Hello,

Our customers cut stacked cloth by hand on tables 2,400 mm long and 2,000 mm wide. Their free-standing knives wander and tire people. We would like a straight-knife cloth cutter carried on a swing arm, steered with one hand. We expect to sell 150 a year.

The knife must reach every point of the table and cut a lay 130 mm high. What slides under the cloth may be no larger than 100 x 65 mm, or tight curves are lost. The cutter must be able to raise the knife 200 mm under power. Sharpening has to happen in place, from one press, within 3 seconds.

The table top is 800 mm above the floor and 36 mm thick. It overhangs the legs by 60 mm on the operator's side. The legs are undrilled 50 mm square steel tubes, 1,150 mm apart. Only that side is ours, because a spreading machine uses the other. Apart from the arm itself, nothing may stand more than 200 mm out into the aisle. Except for the cutting head, nothing over the table may hang lower than 300 mm above it. The whole machine may weigh 200 kg without the table.

If part of the machine has to travel along the table, it must do so under power, at 15 m/min or more, and follow the cutter by itself. It must stop when it touches someone. There must be a stop button near the knife, and releasing it must not restart anything.

The supply is 220 V three-phase, with a rated draw of 850 W. The rooms are dry and full of lint.

The factory cost should stay near 7,000 euros, with tooling paid off over two years.

Regards,
Product management, cutting-room equipment

**Design reasoning**

**Holding a tall knife on a small sole**

The sole decides the layout. A motor above a 130 mm lay sits about 370 mm up, and on a sole 65 mm wide it tips at atan(32/370), about 5 degrees. So the arm must hold the knife upright as well as carry it.

The shoulder axis can stand 60 mm inside the near edge, which leaves 1,940 mm to the far edge. From a fixed column at mid-table the far corner is √(1,200² + 1,940²) = 2,280 mm away. A jointed arm that folds to 140 degrees also leaves a dead circle of about 720 mm around its shoulder. A travelling column cures both. With 1,530 mm of travel the far corner is 1,990 mm away, and the strip near the column is cut with the trolley standing to one side. A single boom with a sliding head would always be 2 m long and would stick out past the table when turned along the edge. I choose two arms, 1,080 and 1,025 mm long, which reach 2,105 mm.

Shoulder, elbow and swivel stay undriven. The hand is the best guide for a curve, and each motor left out saves money and power.

**700 N m on a table edge**

My mass estimates are 20 kg for the inner arm at 0.54 m, 4 kg for the elbow post at 1.08 m, 16 kg for the links at 1.56 m, and 15 kg for control box and head at 2.1 m. Together they tilt the shoulder with about 700 N m.

The inner arm is 50 x 100 x 4 box section. Its nominal stress stays under 30 MPa, even at the section with the conduit's hole. Two 32007 tapered bearings, 200 mm apart, carry 3,500 N each. The elbow has two 32006 bearings.

The trolley runs on two channel rails under the table's overhang, 500 mm apart. With the arm across the table, four cam followers inside the channels take the tilt: 700 / 0.54 / 2 = 650 N each. With the arm along the table, the moment acts on wheels 640 mm apart and shifts 1,090 N. The moving 112 kg gives each lower wheel only 550 N, so one wheel would lift. Two idlers under the upper rail hold it down, while the other lower wheel carries 1,640 N. Both lower wheels are therefore driven and braked, so the loaded one always pulls.

Behind each rail a 12 x 70 mm bar spans the legs. At mid-span 1,640 N gives it 470 N m, or 48 MPa. It also serves as the jig for drilling the legs.

Two 120 W worm gear motors each give 0.82 x 20 x 0.7 / 0.05 = 230 N. At 1,400 rpm, 20:1 and a 100 mm wheel, the trolley runs at 22 m/min.

**Keeping the head upright and light on the table**

A vertical slide at the arm's end would add a long guideway for lint to settle in. A parallelogram does the same job on small sealed ball bearings. Its two links are 880 mm between pins, set 125 mm apart, and 16 degrees of swing lift the head 244 mm.

Links, box and head pull down with about 200 N m. Two tension springs of about 690 N, on a lever of 121 mm, give back 167 N m. The rest leaves some 35 to 40 N on the sole, and a screw under the lower link adjusts it.

A 24 V screw actuator does the lifting. Its lever is 80 mm at the top of the lift, so 3,500 N gives 280 N m, enough even without the springs. The slot in its eye is 25 mm long, so it can only push up. The head settles by its own weight and floats over the table.

The head turns on a hollow 20 mm shaft in two 6203 bearings. The knife's edge lies on that axis, so turning the handle does not push the edge sideways. The motor lead passes through the shaft from a slip ring.

**Knife and sharpener from one motor**

A 550 W two-pole motor gives 550 / 293 = 1.9 N m at 2,800 rpm. It turns a 19 mm crank directly, which saves a belt drive. At that speed each 10 g that slides shakes the head with 16 N. The crosshead and rod are therefore 7075 aluminium, and the crank has windows that leave a counterweight.

The standard behind the knife is 6 mm alloy steel, and the sole measures 84 x 56 mm with a rim of 0.3 mm.

A second motor for sharpening would add weight to the head. Instead, a lever lifts a 36 mm rubber wheel against the 66 mm crank rim. Through 9:24 gearing it turns a self-reversing screw at about 1,900 rpm. The screw's 5 mm lead takes two abrasive belts 167.5 mm down in 1.1 s and brings them back in the same time. The lever latches itself until the belts are home.

**What 150 a year allows**

A pressure die at, say, 30,000 euros would add 100 euros to each of 300 head frames. Sand castings need only patterns, so the four aluminium castings of the head and the iron elbow dome are sand cast and machined where they fit. They get draft and machining stock.

Inner arm, column, links and trolley are welded from sawn stock, laser-cut plate and milled end blocks. Bores and bearing faces that must line up are cut after welding. Cabinet, shoulder covers and control cover are folded sheet. Shafts, link pins and the balancers' bushes are turned. Post, end bracket and similar blocks are milled. Bearings, wheels, gear motors, actuator, brake, slip ring, knife, belts, self-reversing screw and electrical devices are bought.

**Following the cutter, and stopping**

A roller switch on the elbow closes when the arms are within 45 degrees of straight. Two switches at the shoulder tell which side the inner arm is on. The trolley follows only with the knife on, and always towards the head. With the arms folded or pointing across the table it stands still.

The stop button and both end bumpers are in series on a safety relay, which drops every relay at once and the contactor a second later. Only a deliberate turn of the selector resets it. A 5 N m brake parks the elbow; at the knife that is about 5 N. The outer arm's weight has a moment of 225 N m about the elbow, so the brake stops drift only while the elbow's axis leans less than 5 / 225, or 1.3 degrees; its lean under load is to be calculated. The shoulder has no brake, so the arm can swing on into someone after a stop: it needs one that closes with the elbow's. The elbow's 5 N m is too weak to stop the outer arm, so both torques are to be worked out, and kept low enough for someone caught to push the arm away.

The supply follows in a closed cable chain. The trunk cable climbs inside the column, crosses shoulder, elbow and lift in slack conduits, and has plugs at the column and the upper link. A third plug serves the motor.

**Building and servicing it**

The rails go on first, then trolley, end stops, cabinet and column. The column is plumbed with jacking screws before the shoulder and inner arm are fitted. Head and outer arm are built on benches. The balancers go on nearly slack and are drawn out with the anchor screw. Cables are pulled through before they are crimped. In use, the knife slips off one slackened screw, and the near belt slips off by hand against its sprung roller. The far belt, 0.5 mm thick, cannot pass the gap of 0.2 mm under the near pulley's flange. That flange, 0.8 mm thick, must be cut back from below by more than 0.3 mm, and changing the belt by hand is then to be tested.

**Check against the brief**

The model that follows lacks the contact edges, the shoulder's brake, the stronger elbow brake and the wider gap for the far belt that this text asks for. They hold up its release.

- Reach: met at the far corners of one table, 1,990 mm needed and 2,105 available. To be tested at the middle of the near edge: the trolley must stand about 720 mm aside there, just where its end switches begin to stop it. If it stops short, the elbow's stop must let the arms fold further. A longer table needs more rail and chain.
- Lay of 130 mm: met in height; the cut itself is to be tested with the power limits, and with the lowest 6 mm of the edge ground on one side only. At the bottom of the stroke the full edge reaches 153 mm above the table, 144 above the sole's thickest part.
- Sole: met, 84 x 56 mm.
- Lift: met in geometry, 244 mm. The actuator's 3,500 N must be confirmed by its supplier.
- Sharpening: 2.1 s by calculation; wheel slip to be tested, also while the carriage pushes a raised presser foot down. The pass ends with the lower belt at 39 to 45 mm above the table, so the knife's toe, which rises to 41, stays on it. After 175 mm of travel the toe would leave the belt in each stroke and might cut it. The lowest 6 mm of the edge are ground on one side only; the belt's life and the cut in the lowest plies are to be tested. A presser foot screwed fast in a raised place would block the belts. A sprung plunger therefore presses on its leg with 10 N. At a friction of 0.2 on both sides of the leg that holds 4 N: enough for the foot's weight of 1 N, and it yields to the carriage, which leaves the foot up to 10 mm above the sole. Whether 4 N also keeps the cloth down against the rising knife is to be tested.
- Aisle: met, 177 mm, measured to the cable chain.
- Clearance over the table: met, 369 mm at the lower shoulder cover.
- Mass: to be weighed. My estimate is 157 kg without the table, and a piece-by-piece sum runs about 20 kg higher. That leaves some 23 kg up to 200, from which the contact edges and stronger brakes still have to come.
- Travel speed: met, 22 m/min. Following: met in the circuit, but only under the conditions above. Near the column it is missed: the joystick must move the trolley aside there. Does the buyer accept that?
- 850 W: not shown yet, as the power limits leave only 10 W, on an estimate. At full load the motors' shafts would give 550 + 240 = 790 W, which leaves too little for losses. The knife's inverter is therefore set to draw 550 W at most, and the trolley's 150 W. The 24 V supply and the gear motors' brakes take some 140 W while the lift runs, so the total is 840 W. The brakes still to come need more than the 10 W left: one like the elbow's takes 11 W. The knife's limit must then fall by what they draw. The draw is to be measured in ordinary cutting and with the lift running, and the knife's limit set by it. The knife's shaft keeps about 550 x 0.71 = 390 W, or 1.3 N m; whether it still cuts a full lay is to be tested. The trolley keeps about 150 x 0.43 / 0.37 = 175 N at 22 m/min, against some 100 N of rolling drag by my estimate.
- Stop button and restart: met in the circuit, with the button on the control box above the knife. Stop on touch: missed for column, arm and cabinet, which feel nothing; the bumpers guard only the trolley's ends, and the cabinet stands some 60 mm further out into the aisle. Column, both arms and the cabinet's sides must get contact edges in series with them. Stopping distance is to be tested, and the edges' depth follows from it.
- One-handed steering: to be tested. The knife shakes at 47 Hz, and I estimate the arm's lowest modes at 10 to 25 Hz. The machine runs up through them, and the higher modes are unknown and have to be worked out.
- Lint: to be tested. Most ball bearings are sealed, but the shoulder's bearings are open on their outer sides, under the covers. The motor breathes and will need cleaning. Lint on the inverters can catch fire, so the cabinet has no vents, and a foam seal lies under its lid. I estimate 50 W of losses inside; through 0.36 m² of free sheet, at 5.5 W/m²K, they warm it by 25 K. In a room at 30 °C that makes 55 °C, the very limit for which both inverters are bought. The losses must be summed device by device and the buyer asked how hot the rooms get; any more heat calls for a larger cabinet. The temperature at full load is to be measured.
- Cost: not costed. Parts, labour and tooling, spread over 300 machines, must be added up against the 7,000 euros before release. Undriven joints, stock sections and sand castings serve it.

The presser foot is pushed up and down by hand, and its plunger holds it there. It has no lifting lever.

design.py (build123d, millimetres) builds the pieces and their assembly, and ends with product, the parts list, where each made piece names the folder of its shop programs. Its other words: bodies: what moves as one, the first standing still; joins: how the copies of a body hold; joints: a tree, each at 0 in the pose drawn; stops: copies that meet at the end of a range; loops: pins that close a linkage; couples: gears, screws, belts and cables; followers: pushed along until they touch; springs: their two ends; cables: drawn only; order: each copy with the way it comes from, and how far; show: about six seconds of the product at work; bends: pressed aside as the other moves; yearly: how many are made in a year; spec: the ratings, loads, sizes and flows of such a product; drives: what moves each axis; tools: tool points with their payload; unit: two parts of one bought reducer or screw; tolerances: datums, sizes and fits that matter, by piece. Part 1 of 6:

FILE: design.py
"""Swing-arm straight-knife cloth cutter: trolley, column, inner arm, sprung parallelogram, control box and cutting head."""
import math
from functools import cache

from build123d import *


RIGHT, LEFT, BACK, FRONT, UP, DOWN = (1, 0, 0), (-1, 0, 0), (0, 1, 0), (0, -1, 0), (0, 0, 1), (0, 0, -1)
CUT = Mode.SUBTRACT
PITCH = {3: 0.5, 4: 0.7, 5: 0.8, 6: 1, 8: 1.25, 10: 1.5, 12: 1.75}
FINE_PITCH = {16: 1, 20: 1.5}
TAP_DRILL = {3: 2.5, 4: 3.3, 5: 4.2, 6: 5, 8: 6.8, 10: 8.5, 12: 10.2}
CLEARANCE = {3: 3.4, 4: 4.5, 5: 5.5, 6: 6.6, 8: 9, 10: 11, 12: 13.5}
PRESS, SEAT, SLIP, LEAD, DRAFT, CAST_STOCK = 0.03, 0.012, 0.04, 0.5, 1.5, 2.5  # SEAT: m5 under a bearing's inner ring, N7 round its outer ring
DOWEL_OVER, DOWEL_UNDER = 0.01, 0.02  # an m6 dowel, and the undersize reamer for one that no shoulder keeps in
DOWEL_SLOT, SCREW_SEAT = (4.02, 5, 6), (5.1, 2.65)  # width, length and depth of a slot for a dowel of 4; the drilled seat of an M5 set screw

# Axes
TABLE_Z, ARM_Z, ARM_LENGTH = 800, 1330, 1080
PIN_Y, PIN_Z, PIN_GAP, LINK_LENGTH, LINK_DROP, SWIVEL_Y, HEAD_TURN = -40, 130, 125, 880, 30, -105, 5
DROOP = math.degrees(math.asin(LINK_DROP / LINK_LENGTH))
LINK_SPAN = math.sqrt(LINK_LENGTH**2 - LINK_DROP**2)
SHOULDER_RANGE, ELBOW_RANGE, LIFT_RANGE = (-180, 0), (-50, 230), (0, 16)

# Table and rails
TABLE_X, TABLE_Y, TABLE_THICK, LEG, LEG_PITCH = 500, (-1940, 60), 36, 50, 1150
RAIL_LENGTH, RAIL_WIDTH, RAIL_HEIGHT, RAIL_WALL, RAIL_GAP, RAIL_MID = 2400, 40, 25, 3.75, 500, 400
BACKING_THICK, BACKING_HEIGHT = 12, 70
RAIL_Y, RAIL_SCREWS = BACKING_THICK + RAIL_WIDTH / 2, [(x, z) for x in (-LEG_PITCH, 0, LEG_PITCH) for z in (-24, 24)]
STOP_LENGTH, STOP_WIDTH, STOP_TOP, STOP_SCREWS, BUFFER_D, BUFFER_LENGTH, BUFFER_Z = 40, 20, 50, (-12, 12), 20, 15, 33

# Trolley
WHEEL_X, WHEEL_D, WHEEL_WIDTH, AXLE_D, AXLE_STEM, AXLE_SLOT, FOLLOWER_D = 320, 100, 30, 15, 20, 4, 32
WHEEL_Z = RAIL_GAP / 2 - WHEEL_D / 2 + 0.4  # the upper axles are set in their slots until the tyres are squeezed between the rails
CARRIER_WIDTH, CARRIER_THICK, CARRIER_RADIUS, CARRIER_INSIDE, CARRIER_TIP = 120, 8, 10, 278, 15
FRAME_Y, BEAM_DEPTH, BEAM_HEIGHT, BEAM_WALL, BEAM_Z, END_PLATE = 80, 100, 50, 3, (275, 655), 6
FRAME_HALF, FRAME_MID = WHEEL_X + CARRIER_WIDTH / 2, FRAME_Y + BEAM_DEPTH / 2
FRAME_LOW, FRAME_TOP = BEAM_Z[0] - BEAM_HEIGHT / 2, BEAM_Z[1] + BEAM_HEIGHT / 2
GEARBOX_SCREWS = [(x, z) for x in (-26.5, 26.5) for z in (-26.5, 26.5)]
DRIVE_ENDS, GUARD_THICK, GUARD_GAP = (1, -1), 3, 4
SUPPLY_BOX, SUPPLY_Z, SUPPLY_SCREWS, SUPPLY_OUTLET, SUPPLY_ROOM = (100, 70, 70), 47, (-24, 24), -25, 40
MAINS_D, CHAIN_D, CHAIN_Y, CHAIN_TURN = 9, 24, 225, -480  # a cable of four cores, 1.5 mm2 each, in its chain
END_SWITCH_Y, END_SWITCH_SCREWS, BRAKING_WAY, BUMPER_SCREWS = 53, (38, 52), 45, (-120, 120)
TRAVEL_ROOM = RAIL_LENGTH / 2 - STOP_LENGTH - BUFFER_LENGTH - FRAME_HALF
TRAVEL_RANGE = (TABLE_X - TRAVEL_ROOM, TABLE_X + TRAVEL_ROOM)
DECK, FOOT_THICK, TRUNK_HOLE = (200, 160, 12), 15, 25
FOOT_BOLTS = [(x, y) for x in (-80, 80) for y in (-62, 62)]
JACK_SCREWS = [(x, y) for x in (-55, 55) for y in (-62, 62)]

# Cabinet, about the middle of its back wall
RIVET_NUT, CLINCH_HOLE, CABINET_SHIM, LID_PLAY = (9, 15, 1.5), 5.4, 1.6, 1  # washers, as needed, fill the gap over the cabinet
CABINET_WIDTH, CABINET_HEIGHT, CABINET_DEPTH, CABINET_SHEET, LID_RIM = 400, BEAM_Z[1] - BEAM_Z[0] - BEAM_HEIGHT - 2 * RIVET_NUT[2] - CABINET_SHIM, 150, 2, 22
CABINET_SCREWS, LID_SCREWS, LID_SCREW_Y, CABINET_EARTH, LID_EARTH = (-150, 150), (-110, 110), 140, (-2, -76), (-12, -60)
LID_FACE = CABINET_DEPTH + 3.6
DIN_RAILS, DIN_LENGTH, DIN_SCREWS = ((0, 60), (-95, -95)), (360, 170), 8
SIDE_GLANDS, INLET_Z, INLET_TAIL = [(1, -120), (1, -20), (1, 20), (-1, -20), (-1, 20)], -120, 10
BOARD, BOARD_AT, STANDOFF = (130, 90, 1.6), (95, -90), 8
BOARD_HOLES = [(x, y) for x in (-60, 0, 60) for y in (-40, 40)]
BOARD_TERMINALS = {"supply": (-45, 37), "inverter": (-27, 37), "safety": (11, 37), "end switch": (34, 37), "arm": (-22, -37), "commands": (42, -37)}
DEVICES = {  # x, rail, width, height, depth
    "Knife inverter": (-130, 0, 68, 128, 128), "Travel inverter": (-52, 0, 68, 128, 108), "Power supply": (50, 0, 40, 125, 113),
    "Safety relay": (90, 0, 22.5, 99, 114), "Contactor": (132, 0, 45, 77, 86), "Breaker": (-135, 1, 54, 85, 70), "Terminal row": (-65, 1, 72, 50, 45),
}

# Column and shoulder, about the middle of the arm on the shoulder axis
BOX_WIDTH, BOX_DEPTH, BOX_CORNER, ARM_WALL, COLUMN_WALL, COLUMN_TOP, COLUMN_CAP = 50, 100, 4, 4, 4, 124, 6
COLUMN_FOOT = FRAME_TOP + DECK[2] + FOOT_THICK
BEARING_PLATE, HOUSING_Z, HOUSING_HEIGHT, HOUSING_NOSE, HOUSING_FOOT, HOUSING_BOLT = (190, 12, 60), 75, 34, 36, 23, 73
PLATE_Y, PLATE_Z = FRAME_Y - BEARING_PLATE[1], HOUSING_Z + HOUSING_HEIGHT / 2
SHOULDER_BEARING, SHOULDER_SEAL = (35, 62, 18), (42, 55, 7)  # 32007
HOUSING_DOWEL, SHOULDER_SHIM, PLATE_STOCK, PLATE_WAIST, WAIST_LENGTH, WAIST_HOLES = 38, 0.5, 15, 30, 104, (-30, 30)
VANE_R, VANE_HALF, VANE_THICK, VANE_SCREWS, SIDE_SWITCH_X, SIDE_SWITCH_SCREWS, SIDE_LEAD_Z = 45, 35, 3, (-13, 13), 47, (36, 54), -140
SHOULDER_PIN_X, SHOULDER_PIN_D, SHOULDER_PIN_HALF, SHOULDER_PIN_GRIP, SHOULDER_TAIL = 50, 16, 100, 20, 14
COVER_SHEET, COVER_FRONT, COVER_FACET, COVER_EDGE, COVER_TOPS, COVER_SCREWS = 1.2, -62, 21, 56, (145, 161), (-18, 18)

# Inner arm and elbow, about the middle of the arm on the elbow axis
ROOT_X, TIP_X, TIP_STEP, SPIGOT = (-28, 66), (-57, 60), -33, 10
GLAND_THREAD, CONDUIT_D, ROOT_GLAND_X, TIP_GLAND_X = 20, 20, 129, -166
ELBOW_BEARING, ELBOW_SEAL, SPINDLE_TOP, SPINDLE_PIN_Z = (30, 55, 17), (30, 47, 7), 150, 122  # 32006
ELBOW_BOLT, ELBOW_DOWELS, FLANGE_THICK, DOME_D, DOME_HEIGHT = 42, [(-33, 13), (33, -13)], 10, 68, 28
CONE_RELIEF, ELBOW_RING = (46, 1.5), (45.4, 3.8)
LOWER_HOUSING, BRAKE_SHEET, BRAKE_FLOOR, BRAKE_SCREW_X, BRAKE_SCREW_Z = (97, 72, 24), 4, -89, 36, -45
BRAKE_D, BRAKE_HEIGHT, BRAKE_BOLT_CIRCLE, BRAKE_SHAFT = 74, 25, 62, 15
STOP_LUG_R, STOP_LUG_ANGLES, STOP_ARM_R, STOP_ARM_Z, ELBOW_SHIM = (27, 42), (21, 49), 34.5, (-71, -59), 0.5
CAM_D, CAM_OFFSET, CAM_ANGLE, CAM_Z = 64, 7, -55, (81, 93)  # its low side faces the switch when the arms are in line
CAM_SCREW_Z = CAM_Z[0] + 4.5
SWITCH_X, SWITCH_PIVOT, SWITCH_LEVER, SWITCH_ROLLER, SWITCH_SCREWS, SWITCH_LEAD_X = -139, -66, 40, 14, [(-130, 9), (-86, -9)], -106
POST_WIDTH, POST_Y, POST_Z, FORK_WIDTH, POST_POCKETS, POST_FLOOR = 56, (-66, 24), (96, 294), 44, ((103, 188), (199, 288)), -19

# Links, from the post's pin along -y
LINK_SIDE, LINK_WALL, EYE_REACH, LINK_BEARING, LINK_PIN_D = 40, 4, 22, (12, 28, 8), 12  # F6001
LINK_PLUG_S, LINK_GLAND_S, LINK_LEAD_S, CLIP_GROOVE = 112, 780, 715, 1.15
PLUG_SCREWS = [(x, y) for x in (-9, 9) for y in (-36, 36)]
LUG_S, LUG_Z, RAM_Z, RAM_PIN_D, RAM_EYE, RAM_SLOT, ACTUATOR_CASE, ACTUATOR_MOTOR = 667, 32, 90, 8, 12, 25, 42, (30, 2)
SCREW_BLOCK_S, SCREW_BLOCK, ANCHOR_S, ANCHOR_SCREW_Z, ANCHOR_PIN_Z = (486, 850), 12, 815, -31, -44
ANCHOR_SCREW, ANCHOR_TAIL = 410, 24
TUBE_D, TUBE_WALL, TUBE_SPAN, SLEEVE_D, SLEEVE_WALL, SLEEVE_START, SLEEVE_TAIL, WASHER = 32, 1.2, (-16, 520), 44, 1.5, 262, 28, 2.5
BALANCER_X, PLUG_SEAT, BUSH_SEAT, RING_SEAT = POST_WIDTH / 2 + WASHER + TUBE_D / 2, (30, 5.5), (41.6, 20), (31.6, 12)
BALANCER_SPRING = dict(wire=4.5, outer=28, active_coils=120, free_length=592)
HOOK = (LINK_PIN_D - SLIP + BALANCER_SPRING["wire"]) / 2

# End bracket and control box, about the lower link's outer pin
BRACKET_Y, BRACKET_Z, BRACKET_FLOOR, BRACKET_SCREWS = (-36, 18), (-24, 148), -22, [(x, z) for x in (-14, 14) for z in (15, 125)]
BACK_PLATE, BOX_FRONT, BOX_Z, BOX_FACET, BOX_SCREWS, BOX_GLAND_Z = (82, 10), -187, (-19, 267), 17, (24, 195), 245
BACK_PLATE_Y = BRACKET_Y[0] - BACK_PLATE[1]
WINDOW, PANEL, PANEL_Z, PANEL_STUDS, ROCKER_Z, CONTROL_Z, CONTROL_HOLE = (32, 196), (44, 222, 2), 115, (-106, 106), 171, (130, 89, 48), 22.3
SWIVEL_BEARING, SWIVEL_Z, SWIVEL_BOSS, SWIVEL_CAP, SWIVEL_CAP_CIRCLE = (17, 40, 12), (-10, 90), 56, 14, 48  # 6203
SWIVEL_SEAT, SWIVEL_SCREWS, STRIP_SCREWS = SWIVEL_Z[0] + 4, [(x, z) for x in (-34, 34) for z in (5, 75)], [(-28, 170), (28, 170)]
SWIVEL_D, SWIVEL_BORE, SWIVEL_FOOT, SWIVEL_TAIL, ROTOR_SEAT = 20, 9, 470, 10, 10
PLATE_EARTH, COVER_EARTH = (-20, 210), (15, -130)
BRACKET_HEIGHT = ARM_Z + PIN_Z - LINK_DROP - TABLE_Z

# Head, from the knife edge on the table; x runs back along the motor
HANGER_Z, HANGER_NOSE_Z, HANGER_END, HANGER_WIDTH, SLEEVE_OUTSIDE, SLEEVE_TOP, SLEEVE_SCREW_Z, LEAD_Z = (436, 448), 417, 114, 46, 30, 563, 494, 481
HANGER_SCREWS, LEAD_X, LEAD_HOLE = [(x, y) for x in (31, 107) for y in (-9, 9)], 103, 12
PAD_X, PAD = 83, (60, 46, 8)
PAD_SCREWS = [(x, y) for x in (-26.5, 26.5) for y in (-17, 17)]
MOTOR_Z, MOTOR_D, BAND_X, STATOR_D, STATOR_X, ROTOR_D, WINDING_ROOM, WINDING_X, REGISTER = 369, 131, (38, 98), 120, (42, 92), 64, 101, (28, 107), 3
NOSE_R, NOSE_X, NECK_Z, LEG_HALF, LEG_X, HEAD_BOTTOM = 46, 8, 305, 27, 24, 240
REAR_X, REAR_D, FAN_COVER_X, FAN_COVER_D, FAN_COVER_SHEET, FAN_SCREW_CIRCLE, KNOB_X, KNOB_BORE = 116, 115, 140, 92, 1.5, 76, (141, 151), 9.95
TIE_CIRCLE, TIE_SEAT, VENT_R, VENT_WIDTH, VENT_ANGLES = 111, 109, 49, 5, ((-8, 34), (56, 68), (112, 175))
STATOR_FLATS, DUCT_R, DUCT_HALF, DUCT_ANGLES = 106, 56, 27, (0, 180, 270)  # the cooling air passes the stator's flats
RATING_PLATE, PLATE_PINS, BAND_HOLES, COVER_DRAIN = (45, 91, 42, 0.5), (47.5, 88.5), (135, (54, 61)), (205, 130)
OILER, OIL_WAY, OIL_GROOVE, FAR_OILER = (19, -41, 346), [(-32.5, 346), (-28, 332), (-20, 320)], (2.5, 2), (8, 27, 276)
FRONT_BEARING, FRONT_BEARING_X, FRONT_BOSS, REAR_BEARING, REAR_BEARING_X, REAR_BOSS = (17, 40, 12), 24, 50, (15, 35, 11), 100, 44  # 6203 and 6202
ROTOR_SHAFT, TAIL_D = 20.04, 10.04
CRANK_R, CRANK_D, CRANK_X, CRANK_BORE, CHAMBER_D, CHAMBER_X = 19, 66, (11, 20), 12, 70, 22
CRANK_WINDOW, CRANK_SPOKE = (12.5, 30), 13
ROD_LENGTH, ROD_X, ROD_BEARING, CRANK_PIN_SEAT, WRIST_D = 70, (4, 10), (8, 19, 6), 2.5, 6
WRIST_Z = MOTOR_Z - math.sqrt(ROD_LENGTH**2 - CRANK_R**2)
CHANNEL_HALF, CHANNEL_X, GUIDE_Z, GUIDE_SCREWS, GUIDE_SCREW_X, CROSSHEAD_HALF, KNIFE_SCREW = 21, 14, (256, 318), (264, 288), 7, 15, -30
TONGUE, TONGUE_WIDTH, TONGUE_PLAY, OIL_PLUG_THREAD = CROSSHEAD_HALF - 3, 6.1, 0.07, 5.5  # the guides' tongues, and the play at each tip; the oiler ends short of its guide
KNIFE, KNIFE_TOP, KNIFE_TOE, KNIFE_NECK, KNIFE_SLOT, STANDARD_NOSE, STANDARD_BEVEL = (12, 0.45, 254), -23, 2, (3.5, -55, -113), 0.6, 0.8, 15
STANDARD_X, STANDARD_THICK, STANDARD_SCREWS, STANDARD_DOWELS, BASE_SCREW_X = (5, 21), 6, [(30, 233), (37, 213)], [(37.5, 233), (30.5, 213)], 17
BASE_X, BASE_R, BASE_SLOPE, BASE_RIM, BASE_THICK, BASE_POCKET = (-24, 4), 28, 30, 0.3, 9, 5
BLOCK_Z, BLOCK_HALF, CHEEKS, HANDLE_X, HANDLE_Z = 224, 26.5, (26.5, 208), 66, 225
BLOCK_SCREWS, BLOCK_DOWELS, LEG_FOOT = [(19, -15), (19, 15), (6, -14)], [(11.5, -22.5), (19, 22.7)], (-9, 251)
LID_THICK, RIB_X, RIB_Y, RIB_TOP, SIDE_Y, SIDE_TOP, SIDE_X, GEAR_COVER_TOP = 14, -42, (-8, 27), 415, 45, 351, -34, 313
LID_BOLTS, LID_LEG_BOLTS, LID_LEG_SEAT = [(-40, MOTOR_Z), (40, MOTOR_Z)], [(-24, 276), (48.5, 311)], -10
GEAR_COVER_THICK, GEAR_COVER_SCREWS, GREASE_HOLE = 6, [(37, 294), (36, 247), (25, 247)], (23.5, 298)
PRESSER, PRESSER_D, PRESSER_Z, FOOT_TOP, FOOT_WIDTH, FOOT_SHEET, PLUNGER_Z = (-32, 0), 6, (23, 400), 45, 14, 1.5, 350
GUIDE_ROD, GUIDE_ROD_D, GUIDE_ROD_TOP, KNOB_STUD, SHAFT_TUBE, TUBE_SEAT, TUBE_FOOT = (-32, 12), 12, 504, 12, (14, 497), 12.5, RIB_TOP - 26

# Sharpener: the crank turns a rubber wheel at 5100 rpm, the feed screw at 1900 and the belts' pulleys at 3850
PLATE_LOW, CARRIAGE_LOW, GEAR_ROOF, CARRIAGE_DECK, CARRIAGE_TOP, STEADY_TOP = 195, 197, 201.5, 205.5, 222, 226
SLIDE_TRAVEL, PRESSER_TRAVEL, PLATE_SCREWS = 167.5, CARRIAGE_TOP - FOOT_TOP, [(-23, -5.5), (-31, 25)]
BELT_ANGLE, BELT_BITE, BELT_THICK, BELT_WIDTH, BELT_RUN, BELT_Z = 20, 1.8, 0.5, 6, 72, (206.6, 214.8)  # the belts cross so far behind a new knife's edge
PULLEY_D, FLANGE_D, PULLEY_AHEAD, PULLEY_STEPS, ROLLER_PIN_D = 9, 10.6, 10, (3, 3.5, 4), 4
SHOE_SHEET, SHOE_TIP, SHOE_FOOT, SHOE_SCREW, SHOE_TURN = 0.3, -4, (14.5, 21.5), (18, 4.8), 2
TENSIONER_D, TENSIONER_SPAN, TENSIONER_TRAVEL, TENSIONER_Z, ANVIL_HOLE = 6, (-13, 5), (-4, 1.5), (CARRIAGE_LOW + CARRIAGE_DECK) / 2, 5
TENSION_SPRING, TENSION_SPRING_LENGTH = dict(wire=0.6, outer=5.5, active_coils=9, free_length=21), 15  # 7.5 N on the roller
SPUR, SHAFT_SPUR, SPUR_Z, SCREW_BEARING = dict(module=0.6, teeth=17), dict(module=0.6, teeth=34), (197.3, 201.3), 77
FEED_D, FEED_LEAD, FEED_TOP, FEED_END, FEED_KEY, PAWL_Z, PAWL = 10, 5, 495, (5, 6), (3, 25), 267.5, (8, 12)
KEYWAY_PLAY = (0.25, 0.25)  # of the feather key in the feed screw: across, and over the keyway's floor
FEED_BUSHES = ((HEAD_BOTTOM, 20), (274.8, 25), (335.4, 20))
HELICAL, PINION, PINION_PHASE, HELICAL_WIDTH, GEAR_HUB = dict(module=0.7, teeth=24, helix=30), dict(module=0.7, teeth=9, helix=60), -1, 8, (16, 300)
BACKLASH, SPINDLE_D, PINION_SLEEVE, FRICTION_HUB, FRICTION_D, FRICTION_X, FRICTION_SQUEEZE = 0.12, 5, 9, 14, 36, (14.8, 20.3), 0.6  # so squeezed, the rubber presses on the crank with about 10 N
LEVER_PIVOT, LEVER_BACK, LEVER_WIDTH, LEVER_THROW, LEVER_SEAT, LATCH_D, LATCH_Z, LATCH_GROOVE = (-30, 324.5), -23, 10, 3, 326, 3, 297, (294.5, 302.5)
LEVER_SPRING, LEVER_SPRING_AT = dict(wire=0.7, outer=5.5, active_coils=10, free_length=24), (-39.1, 306.5)  # 10 N under the lever
SPRING_POCKET, POCKET_RELIEF, LATCH_BOSS, LEVER_SLOT_LOW = LEVER_SPRING["outer"] + 0.3, 2.2, 1.5 * LATCH_D, 289
GEAR_ROOM, LEVER_ROOM = (-28.5, 5, 42, 291.5, 339.5), (-32.5, 316, 347.5)


# ---------------------------------------------------------------- sketching and hole features

def at(point, way=UP, spin=0):
    """A place whose z axis points along way."""
    return Plane(origin=point, x_dir=(-way[1], way[0], 0) if way[0] and way[1] else BACK if way[0] else RIGHT, z_dir=way).location * Rot(0, 0, spin)


def polar(r, angle, centre=(0, 0)):
    return centre[0] + r * math.cos(math.radians(angle)), centre[1] + r * math.sin(math.radians(angle))


def circle_of(d, count, first=0, centre=(0, 0)):
    return [polar(d / 2, first + 360 * k / count, centre) for k in range(count)]


def corner_angle(a, b, opposite):
    return math.degrees(math.acos((a * a + b * b - opposite**2) / (2 * a * b)))


def outline(*corners):
    """A flat face through (x, y) or (x, y, radius) corners."""
    points, turns = [Vector(*c[:2]) for c in corners], []
    for k, corner in enumerate(corners):
        p, radius = points[k], corner[2] if len(corner) > 2 else 0
        a, b = (points[k - 1] - p).normalized(), (points[(k + 1) % len(points)] - p).normalized()
        half = math.radians(a.get_angle(b)) / 2
        turns.append((p + a * (radius / math.tan(half)), p + (a + b).normalized() * (radius / math.sin(half) - radius), p + b * (radius / math.tan(half))) if radius else (p, None, p))
    edges = []
    for (start, middle, end), following in zip(turns, turns[1:] + turns[:1]):
        edges += [Edge.make_three_point_arc(start, middle, end)] if middle is not None else []
        edges += [Edge.make_line(end, following[0])] if (end - following[0]).length > 1e-6 else []
    return Face(Wire(edges))


def oblong(x0, x1, y0, y1, r=0):
    return outline((x0, y0, r), (x1, y0, r), (x1, y1, r), (x0, y1, r))


def centred(width, height, r=0):
    return oblong(-width / 2, width / 2, -height / 2, height / 2, r)


def disc(x, y, d):
    return Face(Wire.make_circle(d / 2, Plane(origin=(x, y, 0))))


def hexagon(across, first=30):
    return outline(*circle_of(across / math.cos(math.pi / 6), 6, first))


def around(*circles):
    """The face inside a string drawn anticlockwise round (x, y, radius) circles."""
    ways = [math.degrees(math.atan2(b[1] - a[1], b[0] - a[0]) - math.acos((a[2] - b[2]) / math.dist(a[:2], b[:2]))) for a, b in zip(circles, circles[1:] + circles[:1])]
    edges = []
    for k, (c, following) in enumerate(zip(circles, circles[1:] + circles[:1])):
        sweep = (ways[k] - ways[k - 1]) % 360
        edges.append(Edge.make_three_point_arc(*(polar(c[2], ways[k - 1] + sweep * f, c) for f in (0, 0.5, 1))))
        edges.append(Edge.make_line(polar(c[2], ways[k], c), polar(following[2], ways[k], following)))
    return Face(Wire(edges))


def dowel_slot(first, second):
    """The slot for the second dowel of a pair. It points at the first, so their distance is free and their direction is not."""
    (width, length, _), angle = DOWEL_SLOT, math.degrees(math.atan2(second[1] - first[1], second[0] - first[0]))
    return around(*[(*polar(side * (length - width) / 2, angle, second), width / 2) for side in (-1, 1)])


def strip(points, thick, radius):
    """The section of a bent strip along its middle line, with that inside radius."""
    ways = [(Vector(*b) - Vector(*a)).normalized() for a, b in zip(points, points[1:])]
    sides = {1: [], -1: []}
    for k, point in enumerate(points):
        a, b = ways[max(k - 1, 0)], ways[min(k, len(ways) - 1)]
        mitre, turn = Vector(-a.Y - b.Y, a.X + b.X) / (1 + a.dot(b)), a.cross(b).Z
        for side, corners in sides.items():
            p = Vector(*point) + mitre * (side * thick / 2)
            corners.append((p.X, p.Y, 0 if abs(turn) < 1e-9 else radius + thick * (turn * side < 0)))
    return outline(*sides[-1], *reversed(sides[1]))


def slab(axis, start, end, face, mode=Mode.ADD, taper=0):
    """Extrudes a sketch along an axis; its coordinates are the other two, in the order x, y, z."""
    plane = {"x": Plane.YZ.offset(start), "y": Plane.XZ.offset(-start), "z": Plane.XY.offset(start)}[axis]
    way = Vector({"x": RIGHT, "y": BACK, "z": UP}[axis]) * math.copysign(1, end - start)
    face = face.moved(plane.location)
    extrude(face if face.normal_at().dot(way) > 0 else -face, abs(end - start), dir=way, taper=taper, mode=mode)


def block(x0, x1, y0, y1, z0, z1, mode=Mode.ADD):
    slab("z", z0, z1, oblong(x0, x1, y0, y1), mode)


def spin(*profile, place=Location(), mode=Mode.ADD):
    """Revolves (radius, z) corners about the z axis of a place."""
    revolve(outline(*profile).moved(place * Plane.XZ.location), Axis(Plane(place).origin, Plane(place).z_dir), mode=mode)


def stepped(start, *steps, bore=0, lead=LEAD, place=Location(), mode=Mode.ADD):
    """A turned body: (diameter, end z) steps from start, with lead-in chamfers at both ends."""
    end, r = steps[-1][1], bore / 2
    skin = [p for (d, z1), z0 in zip(steps, [start, *(z for _, z in steps)]) for p in ((d / 2, z0), (d / 2, z1))]
    inside = [(r + lead, end), (r, end - lead), (r, start + lead), (r + lead, start)] if bore and lead else [(r, end), (r, start)]
    if lead:
        skin = [(skin[0][0] - lead, start), (skin[0][0], start + lead), *skin[1:-1], (skin[-1][0], end - lead), (skin[-1][0] - lead, end)]
    spin(*skin, *inside, place=place, mode=mode)


def cut_holes(places, way, wall):
    cutter = Solid.revolve(outline((0, wall[0][1]), *wall).moved(Plane.XZ.location), 360, Axis.Z)
    add([cutter.moved(at(p, way)) for p in places], mode=CUT)


def drill(places, way, d, depth, point=False, counterbore=None, sink=0, lead=0, clear=0):
    """Holes from places along way: flat or through, or ending in the drill's point; clear opens a sloping mouth."""
    mouth = sink or (d + 2 * lead if lead else 0)
    wall = [(mouth / 2, 0), (d / 2, (mouth - d) / 2)] if mouth else [(d / 2, -clear)]
    if counterbore:
        wall = [(counterbore[0] / 2, -clear), (counterbore[0] / 2, counterbore[1]), (d / 2, counterbore[1])]
    cut_holes(places, way, [*wall, (d / 2, depth), (0, depth + 0.3 * d * point)])


def tap(places, way, size, depth, through=False):
    """Metric tapped holes; blind ones are drilled three pitches deeper."""
    if through:
        return drill(places, way, size, depth)
    core, drilled = TAP_DRILL[size], depth + 3 * PITCH[size]
    cut_holes(places, way, [(size / 2, 0), (size / 2, depth), (core / 2, depth), (core / 2, drilled), (0, drilled + 0.3 * core)])


def ream(places, way, d, depth, through=False):
    """H7 holes with a lead-in; blind ones are drilled 0.2 under and a millimetre deeper."""
    pilot = d - 0.2
    floor = [(0, depth)] if through else [(pilot / 2, depth), (pilot / 2, depth + 1), (0, depth + 1 + 0.3 * pilot)]
    cut_holes(places, way, [(d / 2 + 0.3, 0), (d / 2, 0.3), (d / 2, depth), *floor])


def fold(panels, thick, radius):
    """Adds a folded sheet: (parent, corners) are the flat outer faces of a convex shell, each bent from its parent; seams stay open for the weld."""
    faces = [[Vector(*p) for p in corners] for _, corners in panels]
    middles = [sum(f, Vector()) / len(f) for f in faces]
    heart = sum(middles, Vector()) / len(middles)
    for face, middle in zip(faces, middles):
        if (face[1] - face[0]).cross(face[2] - face[1]).dot(middle - heart) < 0:
            face.reverse()
    normals = [(f[1] - f[0]).cross(f[2] - f[1]).normalized() for f in faces]
    rims, solids = {}, []
    for k, (face, normal) in enumerate(zip(faces, normals)):
        lines = []
        for a, b in zip(face, face[1:] + face[:1]):
            other = next((j for j, f in enumerate(faces) if j != k and a in f and b in f), None)
            slope = 0 if other is None else math.tan(math.radians(normal.get_angle(normals[other])) / 2)
            bent = other is not None and (panels[k][0] == other or panels[other][0] == k)
            inward = normal.cross((b - a).normalized())
            lines.append((a + inward * ((radius + thick) * slope if bent else thick * slope + 0.15 * bool(slope)), (b - a).normalized(), inward, other))
        corners = [p + way * ((q - p).dot(inward) / way.dot(inward)) for (p, way, _, _), (q, _, inward, _) in zip(lines[-1:] + lines[:-1], lines)]
        rims.update({(k, line[3]): (corners[j], corners[(j + 1) % len(corners)]) for j, line in enumerate(lines)})
        solids.append(Solid.extrude(Face(Wire.make_polygon(corners)), normal * -thick))
    for k, (parent, _) in enumerate(panels[1:], 1):
        (a, b), (c, d), normal = rims[parent, k], rims[k, parent], normals[parent]
        way = (b - a).normalized()
        start, end = a + way * (max((d - a).dot(way), 0) + thick / 2), b + way * (min((c - b).dot(way), 0) - thick / 2)
        section = Face(Wire.make_polygon([start, end, end - normal * thick, start - normal * thick]))
        solids.append(Solid.revolve(section, normal.get_angle(normals[k]), Axis(start - normal * (radius + thick), normal.cross(normals[k]))))
    add(solids)


def teeth(module, teeth, helix=0, twist=0):
    """The section of an involute gear, 20 degrees, with a tooth on +x; over 45 degrees of helix it is a worm, with straight flanks."""
    lean = math.cos(math.radians(helix))
    pitch, pressure = module * teeth / lean / 2, math.atan(math.tan(math.radians(20)) / lean)
    base, tip, root = pitch * math.cos(pressure), pitch + module, pitch - 1.25 * module
    involute = lambda r: r / pitch * math.tan(pressure) if helix > 45 else math.tan(a := math.acos(min(base / r, 1))) - a
    half = lambda r: math.degrees(math.pi / teeth / 2 - BACKLASH / pitch / 2 + involute(pitch) - involute(r))
    low, edges = max(base, root), []
    radii = [low + (tip - low) * f for f in (0, 0.1, 0.3, 0.6, 1)]
    for k in range(teeth):
        middle = twist + 360 * k / teeth
        for side in (-1, 1):
            edges.append(Edge.make_spline([Vector(*polar(r, middle + side * half(r))) for r in radii]))
            edges += [Edge.make_line(polar(root, middle + side * half(low)), polar(low, middle + side * half(low)))] if low > root else []
        edges.append(Edge.make_three_point_arc(*(polar(tip, middle + f * half(tip)) for f in (-1, 0, 1))))
        edges.append(Edge.make_three_point_arc(polar(root, middle + half(low)), polar(root, middle + 180 / teeth), polar(root, middle + 360 / teeth - half(low))))
    return Face(Wire(edges))


def pitch_radius(gear):
    return gear["module"] * gear["teeth"] / math.cos(math.radians(gear.get("helix", 0))) / 2


def tip_diameter(gear):
    return 2 * (pitch_radius(gear) + gear["module"])


def helical_teeth(gear):
    """Adds right-handed teeth about z = 0."""
    twist = math.degrees(HELICAL_WIDTH * math.sin(math.radians(gear["helix"])) * 2 / (gear["module"] * gear["teeth"]))
    section = teeth(**gear, twist=-twist / 2).moved(Pos(0, 0, -HELICAL_WIDTH / 2))
    add(Solid.extrude_linear_with_rotation(section, (0, 0, -HELICAL_WIDTH / 2), (0, 0, HELICAL_WIDTH), twist))


# ---------------------------------------------------------------- frames of the links, and places that follow from the sizes

RAILS = [Pos(TABLE_X, RAIL_Y, RAIL_MID + RAIL_GAP / 2), Pos(TABLE_X, RAIL_Y, RAIL_MID - RAIL_GAP / 2) * Rot(0, 180, 0)]
BACKINGS = [rail * Pos(0, -RAIL_WIDTH / 2, RAIL_HEIGHT / 2) for rail in RAILS]
END_STOPS = [rail * Rot(0, 0, turn) * Pos(RAIL_LENGTH / 2 - STOP_LENGTH / 2, 0, 0) for rail in RAILS for turn in (0, 180)]
WHEELS = [at((x, RAIL_Y, RAIL_MID + z), BACK) for x, z in ((WHEEL_X, -WHEEL_Z), (-WHEEL_X, -WHEEL_Z), (WHEEL_X, WHEEL_Z), (-WHEEL_X, WHEEL_Z))]
FOLLOWERS = [at((x, RAIL_Y, RAIL_MID + way[2] * CARRIER_INSIDE), way) for way in (UP, DOWN) for x in (WHEEL_X, -WHEEL_X)]
END_SWITCHES = [Pos(0, END_SWITCH_Y, RAIL_MID + CARRIER_INSIDE + CARRIER_THICK) * Rot(0, 0, turn) * Pos(WHEEL_X, 0, 0) for turn in (0, 180)]
FRAME_ENDS = [Pos(0, FRAME_MID, (FRAME_LOW + FRAME_TOP) / 2) * Rot(0, 0, turn) * Pos(FRAME_HALF, 0, 0) for turn in (0, 180)]
CABINET = Pos(0, FRAME_Y, (sum(BEAM_Z) - CABINET_SHIM) / 2)
GLANDS = [CABINET * at((side * CABINET_WIDTH / 2, CABINET_DEPTH / 2, z), (side, 0, 0)) for side, z in SIDE_GLANDS]
INLET = CABINET * at((-CABINET_WIDTH / 2, CABINET_DEPTH / 2, INLET_Z), LEFT)
SUPPLY = Pos(TABLE_X, 0, SUPPLY_Z)
SUPPLY_PORTS = [SUPPLY * at((SUPPLY_BOX[0] / 2, SUPPLY_BOX[1] / 2, 0), RIGHT), SUPPLY * at((SUPPLY_OUTLET, SUPPLY_BOX[1], 0), BACK)]
DIN_HOLES = [(x + side * (length / 2 - DIN_SCREWS), z) for (x, z), length in zip(DIN_RAILS, DIN_LENGTH) for side in (-1, 1)]
RELAY_BOARD = CABINET * at((BOARD_AT[0], STANDOFF, BOARD_AT[1]), BACK)
SHOULDER, ELBOW = Pos(0, 0, ARM_Z), Pos(ARM_LENGTH, 0, ARM_Z)
SHOULDER_ENDS = [SHOULDER, SHOULDER * Rot(0, 180, 0)]
LOWER_LINK, UPPER_LINK = (ELBOW * Pos(0, PIN_Y, PIN_Z + z) * Rot(DROOP, 0, 0) for z in (0, PIN_GAP))
EYES = [link * end for link in (LOWER_LINK, UPPER_LINK) for end in (Location(), Pos(0, -LINK_LENGTH, 0) * Rot(0, 0, 180))]
BRACKET = ELBOW * Pos(0, PIN_Y - LINK_SPAN, PIN_Z - LINK_DROP)
PIVOTS = [ELBOW * Pos(0, PIN_Y, PIN_Z), BRACKET, ELBOW * Pos(0, PIN_Y, PIN_Z + PIN_GAP), BRACKET * Pos(0, 0, PIN_GAP)]
SWIVEL = BRACKET * Pos(0, SWIVEL_Y, 0)
HEAD = SWIVEL * Pos(0, 0, -BRACKET_HEIGHT) * Rot(0, 0, HEAD_TURN)
MOTOR = HEAD * at((0, 0, MOTOR_Z), RIGHT)
PLUGS = [SHOULDER * Pos(0, FRAME_MID, COLUMN_TOP + COLUMN_CAP), UPPER_LINK * Pos(0, -LINK_PLUG_S, LINK_SIDE / 2) * Rot(0, 0, 180)]
HEAD_PLUG = HEAD * Pos(PAD_X, 0, HANGER_Z[1] + PAD[2])
PANEL_FACE = BRACKET * at((0, BOX_FRONT + COVER_SHEET, 0), FRONT)
EARTH_STUDS = [CABINET * at((CABINET_EARTH[0], 0, CABINET_EARTH[1]), BACK), CABINET * at((LID_EARTH[0], LID_FACE, LID_EARTH[1]), FRONT), BRACKET * at((*COVER_EARTH, BOX_Z[1]), DOWN)]
CONDUIT_GLANDS = [PLUGS[0] * at((0, -40, 59), FRONT), SHOULDER * Pos(ROOT_GLAND_X, 0, BOX_DEPTH / 2), ELBOW * Pos(TIP_GLAND_X, 0, BOX_DEPTH / 2),
                  PLUGS[1] * at((0, -40, 59), FRONT), UPPER_LINK * Pos(0, -LINK_GLAND_S, LINK_SIDE / 2), BRACKET * at((0, BRACKET_Y[0], BOX_GLAND_Z), BACK)]


def strut(start, end):
    """The frame of a strut between two pins, and its length."""
    way = end.position - start.position
    return Plane(origin=start.position, x_dir=RIGHT, z_dir=way).location, way.length


ANCHOR, LUG, RAM_PIN = LOWER_LINK * Pos(0, -ANCHOR_S, ANCHOR_PIN_Z), LOWER_LINK * Pos(0, -LUG_S, LUG_Z), BRACKET * Pos(0, 0, RAM_Z)
BALANCER, BALANCER_LENGTH = strut(PIVOTS[2], ANCHOR)
SLEEVE_MOUTH = round(SLEEVE_START - BALANCER_LENGTH)
BALANCERS = [BALANCER * Pos(x, 0, 0) for x in (-BALANCER_X, BALANCER_X)]
ACTUATOR, ACTUATOR_LENGTH = strut(LUG, RAM_PIN)
RAISED = PIVOTS[0] * Rot(-LIFT_RANGE[1], 0, 0) * PIVOTS[0].inverse()
BALANCER_STROKE = strut(PIVOTS[2], RAISED * ANCHOR)[1] - BALANCER_LENGTH
RAM_STROKE = strut(RAISED * LUG, Pos((RAISED * BRACKET).position) * Pos(0, 0, RAM_Z))[1] - ACTUATOR_LENGTH
CAM, CAM_CENTRE = ELBOW * Rot(0, 0, CAM_ANGLE), polar(CAM_OFFSET, CAM_ANGLE, (-SWITCH_PIVOT, 0))
SWITCH_ANGLE = math.degrees(math.atan2(CAM_CENTRE[1], CAM_CENTRE[0])) - corner_angle(math.hypot(*CAM_CENTRE), SWITCH_LEVER, (CAM_D + SWITCH_ROLLER) / 2)


def by_belt(side, along, behind=PULLEY_D / 2):
    """A point so far along the working run of the far (1) or near (-1) belt from where they cross, and so far behind its back."""
    x, y = polar(behind + BELT_THICK, BELT_ANGLE + 90, polar(along, BELT_ANGLE, (BELT_BITE, 0)))
    return x, side * y


BELT_SIDES = (1, -1)
FAR_FROM_NEAR = (Vector(*by_belt(1, -PULLEY_AHEAD)) - Vector(*by_belt(-1, 0))).rotate(Axis.Z, BELT_ANGLE)
PULLEY_S = (-PULLEY_AHEAD, FAR_FROM_NEAR.X - math.sqrt((2 * pitch_radius(SPUR))**2 - FAR_FROM_NEAR.Y**2))  # the pulleys' gears mesh, so both belts run off the edge
PULLEYS, ROLLERS = ([by_belt(side, s + run) for side, s in zip(BELT_SIDES, PULLEY_S)] for run in (0, BELT_RUN))
BELT_WAYS = [(*polar(1, side * BELT_ANGLE), 0) for side in BELT_SIDES]
TENSIONERS = [HEAD * at((*p, TENSIONER_Z), way) for p, way in zip(ROLLERS, BELT_WAYS)]
SHOES = [Pos(*by_belt(side, SHOE_TIP, 0)) * Rot(0, 0, side * (BELT_ANGLE + SHOE_TURN)) for side in BELT_SIDES]
SHOE_SCREWS = [tuple((place * Pos(SHOE_SCREW[0], side * SHOE_SCREW[1], 0)).position)[:2] for place, side in zip(SHOES, BELT_SIDES)]
FEED_AT = polar(pitch_radius(SPUR) + pitch_radius(SHAFT_SPUR), SCREW_BEARING, PULLEYS[1])
SPINDLE_Y = FEED_AT[1] + pitch_radius(HELICAL) + pitch_radius(PINION)
HELICAL_Z = MOTOR_Z - math.sqrt(((CRANK_D + FRICTION_D) / 2 - FRICTION_SQUEEZE)**2 - SPINDLE_Y**2)
PINION_SPAN, LATCH_X = (LEVER_BACK + 0.1 - FEED_AT[0], FRICTION_X[1] - FEED_AT[0]), GUIDE_ROD[0] + (GUIDE_ROD_D + LATCH_D) / 2
LEVER_AXIS = Pos(LEVER_PIVOT[0], SPINDLE_Y, LEVER_PIVOT[1])
LEVER_OFF = LEVER_AXIS * Rot(0, LEVER_THROW, 0) * LEVER_AXIS.inverse()  # the lever's pieces are sized as pressed, and stand as parked
SPINDLE, FEED_AXIS = HEAD * LEVER_OFF * at((0, SPINDLE_Y, HELICAL_Z), RIGHT), HEAD * Pos(*FEED_AT, 0)
LATCH_FLOOR = 2 * ((LEVER_OFF * Pos(LATCH_X, 0, LATCH_Z)).position.X - LATCH_D / 2 - GUIDE_ROD[0])
LEVER_SPRING_LENGTH = round((LEVER_OFF * Pos(LEVER_SPRING_AT[0] + LEVER_SPRING["outer"] / 2, 0, LEVER_SEAT)).position.Z - LEVER_SPRING_AT[1], 2)
FEED_TURNS = SLIDE_TRAVEL / FEED_LEAD * HELICAL["teeth"] / PINION["teeth"] * 360
TIE_BOLTS = circle_of(TIE_CIRCLE, 4, 45)
FRAME_PARTING, REAR_PARTING = BAND_X[0] + REGISTER + CAST_STOCK, BAND_X[1] - REGISTER - CAST_STOCK


# ---------------------------------------------------------------- rails and trolley

def box_section(width, height, wall):
    return Face(centred(width, height, BOX_CORNER).outer_wire(), [centred(width - 2 * wall, height - 2 * wall, max(BOX_CORNER - wall, 0)).outer_wire()])


def make_rail():
    with BuildPart() as rail:
        block(-RAIL_LENGTH / 2, RAIL_LENGTH / 2, -RAIL_WIDTH / 2, RAIL_WIDTH / 2, 0, RAIL_HEIGHT)
        slab("x", -RAIL_LENGTH / 2, RAIL_LENGTH / 2, oblong(RAIL_WALL - RAIL_WIDTH / 2, RAIL_WIDTH / 2 - RAIL_WALL, RAIL_WALL, RAIL_HEIGHT), CUT)
        drill([(side * (RAIL_LENGTH - STOP_LENGTH) / 2 + x, 0, 0) for side in (-1, 1) for x in STOP_SCREWS], UP, CLEARANCE[6], RAIL_WALL)
    return rail.part


def make_backing_bar():
    """Stitch welded behind a rail, it carries the wheels' load from leg to leg of the table. Levelled and clamped there, it is the jig through which the legs are drilled and tapped."""
    with BuildPart() as bar:
        slab("y", 0, -BACKING_THICK, centred(RAIL_LENGTH, BACKING_HEIGHT))
        drill([(x, 0, z) for x, z in RAIL_SCREWS], FRONT, CLEARANCE[8], BACKING_THICK, sink=2.24 * 8)
    return bar.part


def make_end_stop():
    with BuildPart() as stop:
        slab("z", RAIL_WALL, STOP_TOP, centred(STOP_LENGTH, STOP_WIDTH))
        tap([(x, 0, RAIL_WALL) for x in STOP_SCREWS], UP, 6, 14)
        tap([(-STOP_LENGTH / 2, 0, BUFFER_Z)], RIGHT, 6, 10)
    return stop.part


def make_trolley_beam(top):
    with BuildPart() as beam:
        slab("x", -FRAME_HALF, FRAME_HALF, box_section(BEAM_DEPTH, BEAM_HEIGHT, BEAM_WALL))
        side = -1 if top else 1
        drill([(x, 0, side * BEAM_HEIGHT / 2) for x in CABINET_SCREWS], (0, 0, -side), RIVET_NUT[0], BEAM_WALL)
        drill([(0, 0, -BEAM_HEIGHT / 2)], UP, TRUNK_HOLE if top else 6, BEAM_HEIGHT if top else BEAM_WALL)
    return beam.part


def make_top_beam():
    return make_trolley_beam(top=True)


def make_bottom_beam():
    return make_trolley_beam(top=False)


def make_end_plate():
    with BuildPart() as plate:
        slab("x", 0, END_PLATE, centred(BEAM_DEPTH, FRAME_TOP - FRAME_LOW, BOX_CORNER))
        drill([(0, 0, z) for z in BUMPER_SCREWS], RIGHT, CLEARANCE[6], END_PLATE)
        drill([(0, 0, 0)], RIGHT, 12, END_PLATE)
    return plate.part


def make_wheel_carrier():
    """Each carries a gear motor: whichever way the arm leans, one driven wheel bears the trolley's weight."""
    web, leg = FRAME_Y - CARRIER_THICK / 2, CARRIER_INSIDE + CARRIER_THICK / 2
    with BuildPart() as carrier:
        slab("x", -CARRIER_WIDTH / 2, CARRIER_WIDTH / 2, strip([(CARRIER_TIP, leg), (web, leg), (web, -leg), (CARRIER_TIP, -leg)], CARRIER_THICK, CARRIER_RADIUS))
        drill([(0, FRAME_Y, -WHEEL_Z)], FRONT, AXLE_STEM + 0.5, CARRIER_THICK)
        with BuildSketch(Plane.XZ.offset(-FRAME_Y)), Locations((0, WHEEL_Z)):
            SlotCenterToCenter(AXLE_SLOT, AXLE_STEM + 0.5, rotation=90)
        extrude(amount=CARRIER_THICK, mode=CUT)
        drill([(x, FRAME_Y, z - WHEEL_Z) for x, z in GEARBOX_SCREWS], FRONT, CLEARANCE[6], CARRIER_THICK)
        for way in (UP, DOWN):
            drill([(0, RAIL_Y, way[2] * CARRIER_INSIDE)], way, 12, CARRIER_THICK)
        tap([(side * x, END_SWITCH_Y, CARRIER_INSIDE) for side in (-1, 1) for x in END_SWITCH_SCREWS], UP, 4, CARRIER_THICK, through=True)
    return carrier.part


def make_wheel_guard():
    """One on each side of a carrier keeps feet and fingers out of its wheels' nips."""
    half = RAIL_GAP / 2 - GUARD_GAP
    with BuildPart() as guard:
        slab("x", -GUARD_THICK / 2, GUARD_THICK / 2, outline((BACKING_THICK + 2, -half, 3), (FRAME_Y - CARRIER_THICK, -half), (FRAME_Y - CARRIER_THICK, half), (BACKING_THICK + 2, half, 3)))
    return guard.part


def wheel_seat(hub):
    """The start and the steps of an axle's end, with the groove for a DIN 6799 clip of 12."""
    return -hub - 3.4, (AXLE_D, -hub - 1.35), (12, -hub), (AXLE_D, hub)


def make_wheel_axle():
    web = FRAME_Y - CARRIER_THICK - RAIL_Y
    with BuildPart() as axle:
        stepped(*wheel_seat(WHEEL_WIDTH / 2 + 1), (30, web), (AXLE_STEM, web + 29))
    return axle.part


def make_deck():
    with BuildPart() as deck:
        slab("z", 0, DECK[2], centred(*DECK[:2], 8))
        drill([(0, 0, 0)], UP, TRUNK_HOLE, DECK[2])
        tap([(*p, 0) for p in FOOT_BOLTS], UP, 12, DECK[2], through=True)
    return deck.part

def tray(width, height, floor, rim):
    """The faces of an open box whose floor lies at y = floor."""
    corners = [(x * width / 2, z * height / 2) for x, z in ((-1, -1), (1, -1), (1, 1), (-1, 1))]
    walls = [(0, [(a[0], floor, a[1]), (b[0], floor, b[1]), (b[0], rim, b[1]), (a[0], rim, a[1])]) for a, b in zip(corners, corners[1:] + corners[:1])]
    return [(None, [(x, floor, z) for x, z in corners]), *walls]


def make_cabinet():
    t, half = CABINET_SHEET, CABINET_WIDTH / 2
    with BuildPart() as cabinet:
        fold(tray(CABINET_WIDTH, CABINET_HEIGHT, 0, CABINET_DEPTH), t, t)
        for side in (-1, 1):
            drill([(x, BEAM_DEPTH / 2, side * CABINET_HEIGHT / 2) for x in CABINET_SCREWS], (0, 0, -side), CLEARANCE[6], t)
            drill([(side * half, CABINET_DEPTH / 2, z) for s, z in SIDE_GLANDS if s == side], (-side, 0, 0), 16.3, t)
            drill([(side * half, LID_SCREW_Y, z) for z in LID_SCREWS], (-side, 0, 0), CLINCH_HOLE, t)
        drill([(0, BEAM_DEPTH / 2, CABINET_HEIGHT / 2)], DOWN, TRUNK_HOLE, t)
        drill([(-half, CABINET_DEPTH / 2, INLET_Z)], RIGHT, 25.3, t)
        drill([(x, 0, z) for x, z in DIN_HOLES], BACK, CLINCH_HOLE, t)
        drill([(CABINET_EARTH[0], 0, CABINET_EARTH[1])], BACK, 4, t)
        drill([(BOARD_AT[0] + x, 0, BOARD_AT[1] + z) for x, z in BOARD_HOLES], BACK, 4.2, t)
    return cabinet.part


def make_cabinet_lid():
    t, face = COVER_SHEET, LID_FACE
    with BuildPart() as lid:
        fold(tray(CABINET_WIDTH + 2 * t + LID_PLAY, CABINET_HEIGHT + 2 * t + LID_PLAY, face, face - LID_RIM), t, t)
        for side in (-1, 1):
            drill([(side * (CABINET_WIDTH + LID_PLAY) / 2, LID_SCREW_Y, z) for z in LID_SCREWS], (side, 0, 0), CLEARANCE[4], t)
        drill([(LID_EARTH[0], face, LID_EARTH[1])], FRONT, 4, t)
    return lid.part


def make_relay_board():
    with BuildPart() as board:
        slab("z", 0, BOARD[2], centred(*BOARD[:2]))
        drill([(*p, 0) for p in BOARD_HOLES], UP, 3.2, BOARD[2])
    return board.part


# ---------------------------------------------------------------- column and shoulder

def make_column_foot():
    with BuildPart() as foot:
        slab("z", 0, FOOT_THICK, centred(*DECK[:2], 8))
        drill([(0, 0, 0)], UP, TRUNK_HOLE, FOOT_THICK)
        drill([(*p, 0) for p in FOOT_BOLTS], UP, CLEARANCE[12], FOOT_THICK)
        tap([(*p, 0) for p in JACK_SCREWS], UP, 10, FOOT_THICK, through=True)
    return foot.part


def make_column():
    with BuildPart() as column:
        slab("z", 0, ARM_Z + COLUMN_TOP - COLUMN_FOOT, box_section(BOX_WIDTH, BOX_DEPTH, COLUMN_WALL))
        drill([(0, -BOX_DEPTH / 2, ARM_Z + SIDE_LEAD_Z - COLUMN_FOOT)], BACK, 12, COLUMN_WALL)  # for the side switches' leads
    return column.part


def make_column_cap():
    with BuildPart() as cap:
        slab("z", -COLUMN_CAP, 0, centred(BOX_WIDTH, BOX_DEPTH, BOX_CORNER))
        drill([(0, 0, 0)], DOWN, 20, COLUMN_CAP)
        tap([(*p, 0) for p in PLUG_SCREWS], DOWN, 3, COLUMN_CAP, through=True)
    return cap.part


def bearing_plate_plan():
    """A pad inside each cover, and a waist between them that lies on the column behind the arm."""
    half, inner, outer = BEARING_PLATE[0] / 2, PLATE_Z - BEARING_PLATE[2] / 2, PLATE_Z + BEARING_PLATE[2] / 2
    side = [(half, -outer), (half, -inner), (PLATE_WAIST / 2, -inner, 8), (PLATE_WAIST / 2, inner, 8), (half, inner), (half, outer)]
    return outline(*side, *[(-c[0], *c[1:]) for c in reversed(side)])


def make_bearing_plate():
    """It carries both housings, and is faced and reamed in one setting after welding, so they stand in line on their dowels."""
    (width, thick, _), pads = BEARING_PLATE, (-PLATE_Z, PLATE_Z)
    with BuildPart() as plate:
        slab("y", 0, thick, bearing_plate_plan())
        slab("y", thick - PLATE_STOCK, 0, centred(PLATE_WAIST, WAIST_LENGTH))  # the waist is not faced
        drill([(0, thick - PLATE_STOCK, z) for z in WAIST_HOLES], BACK, CLEARANCE[6], PLATE_STOCK)  # for the screws that hold it down
        tap([(x, thick - PLATE_STOCK, z) for z in pads for x in (-HOUSING_BOLT, HOUSING_BOLT)], BACK, 12, PLATE_STOCK, through=True)
        ream([(x, 0, z) for z in pads for x in (-HOUSING_DOWEL, HOUSING_DOWEL)], BACK, 8 - DOWEL_UNDER, thick, through=True)
        for side in (-1, 1):
            tap([(side * width / 2, thick / 2, pad + z) for pad in pads for z in COVER_SCREWS], (-side, 0, 0), 4, 9)
    return plate.part
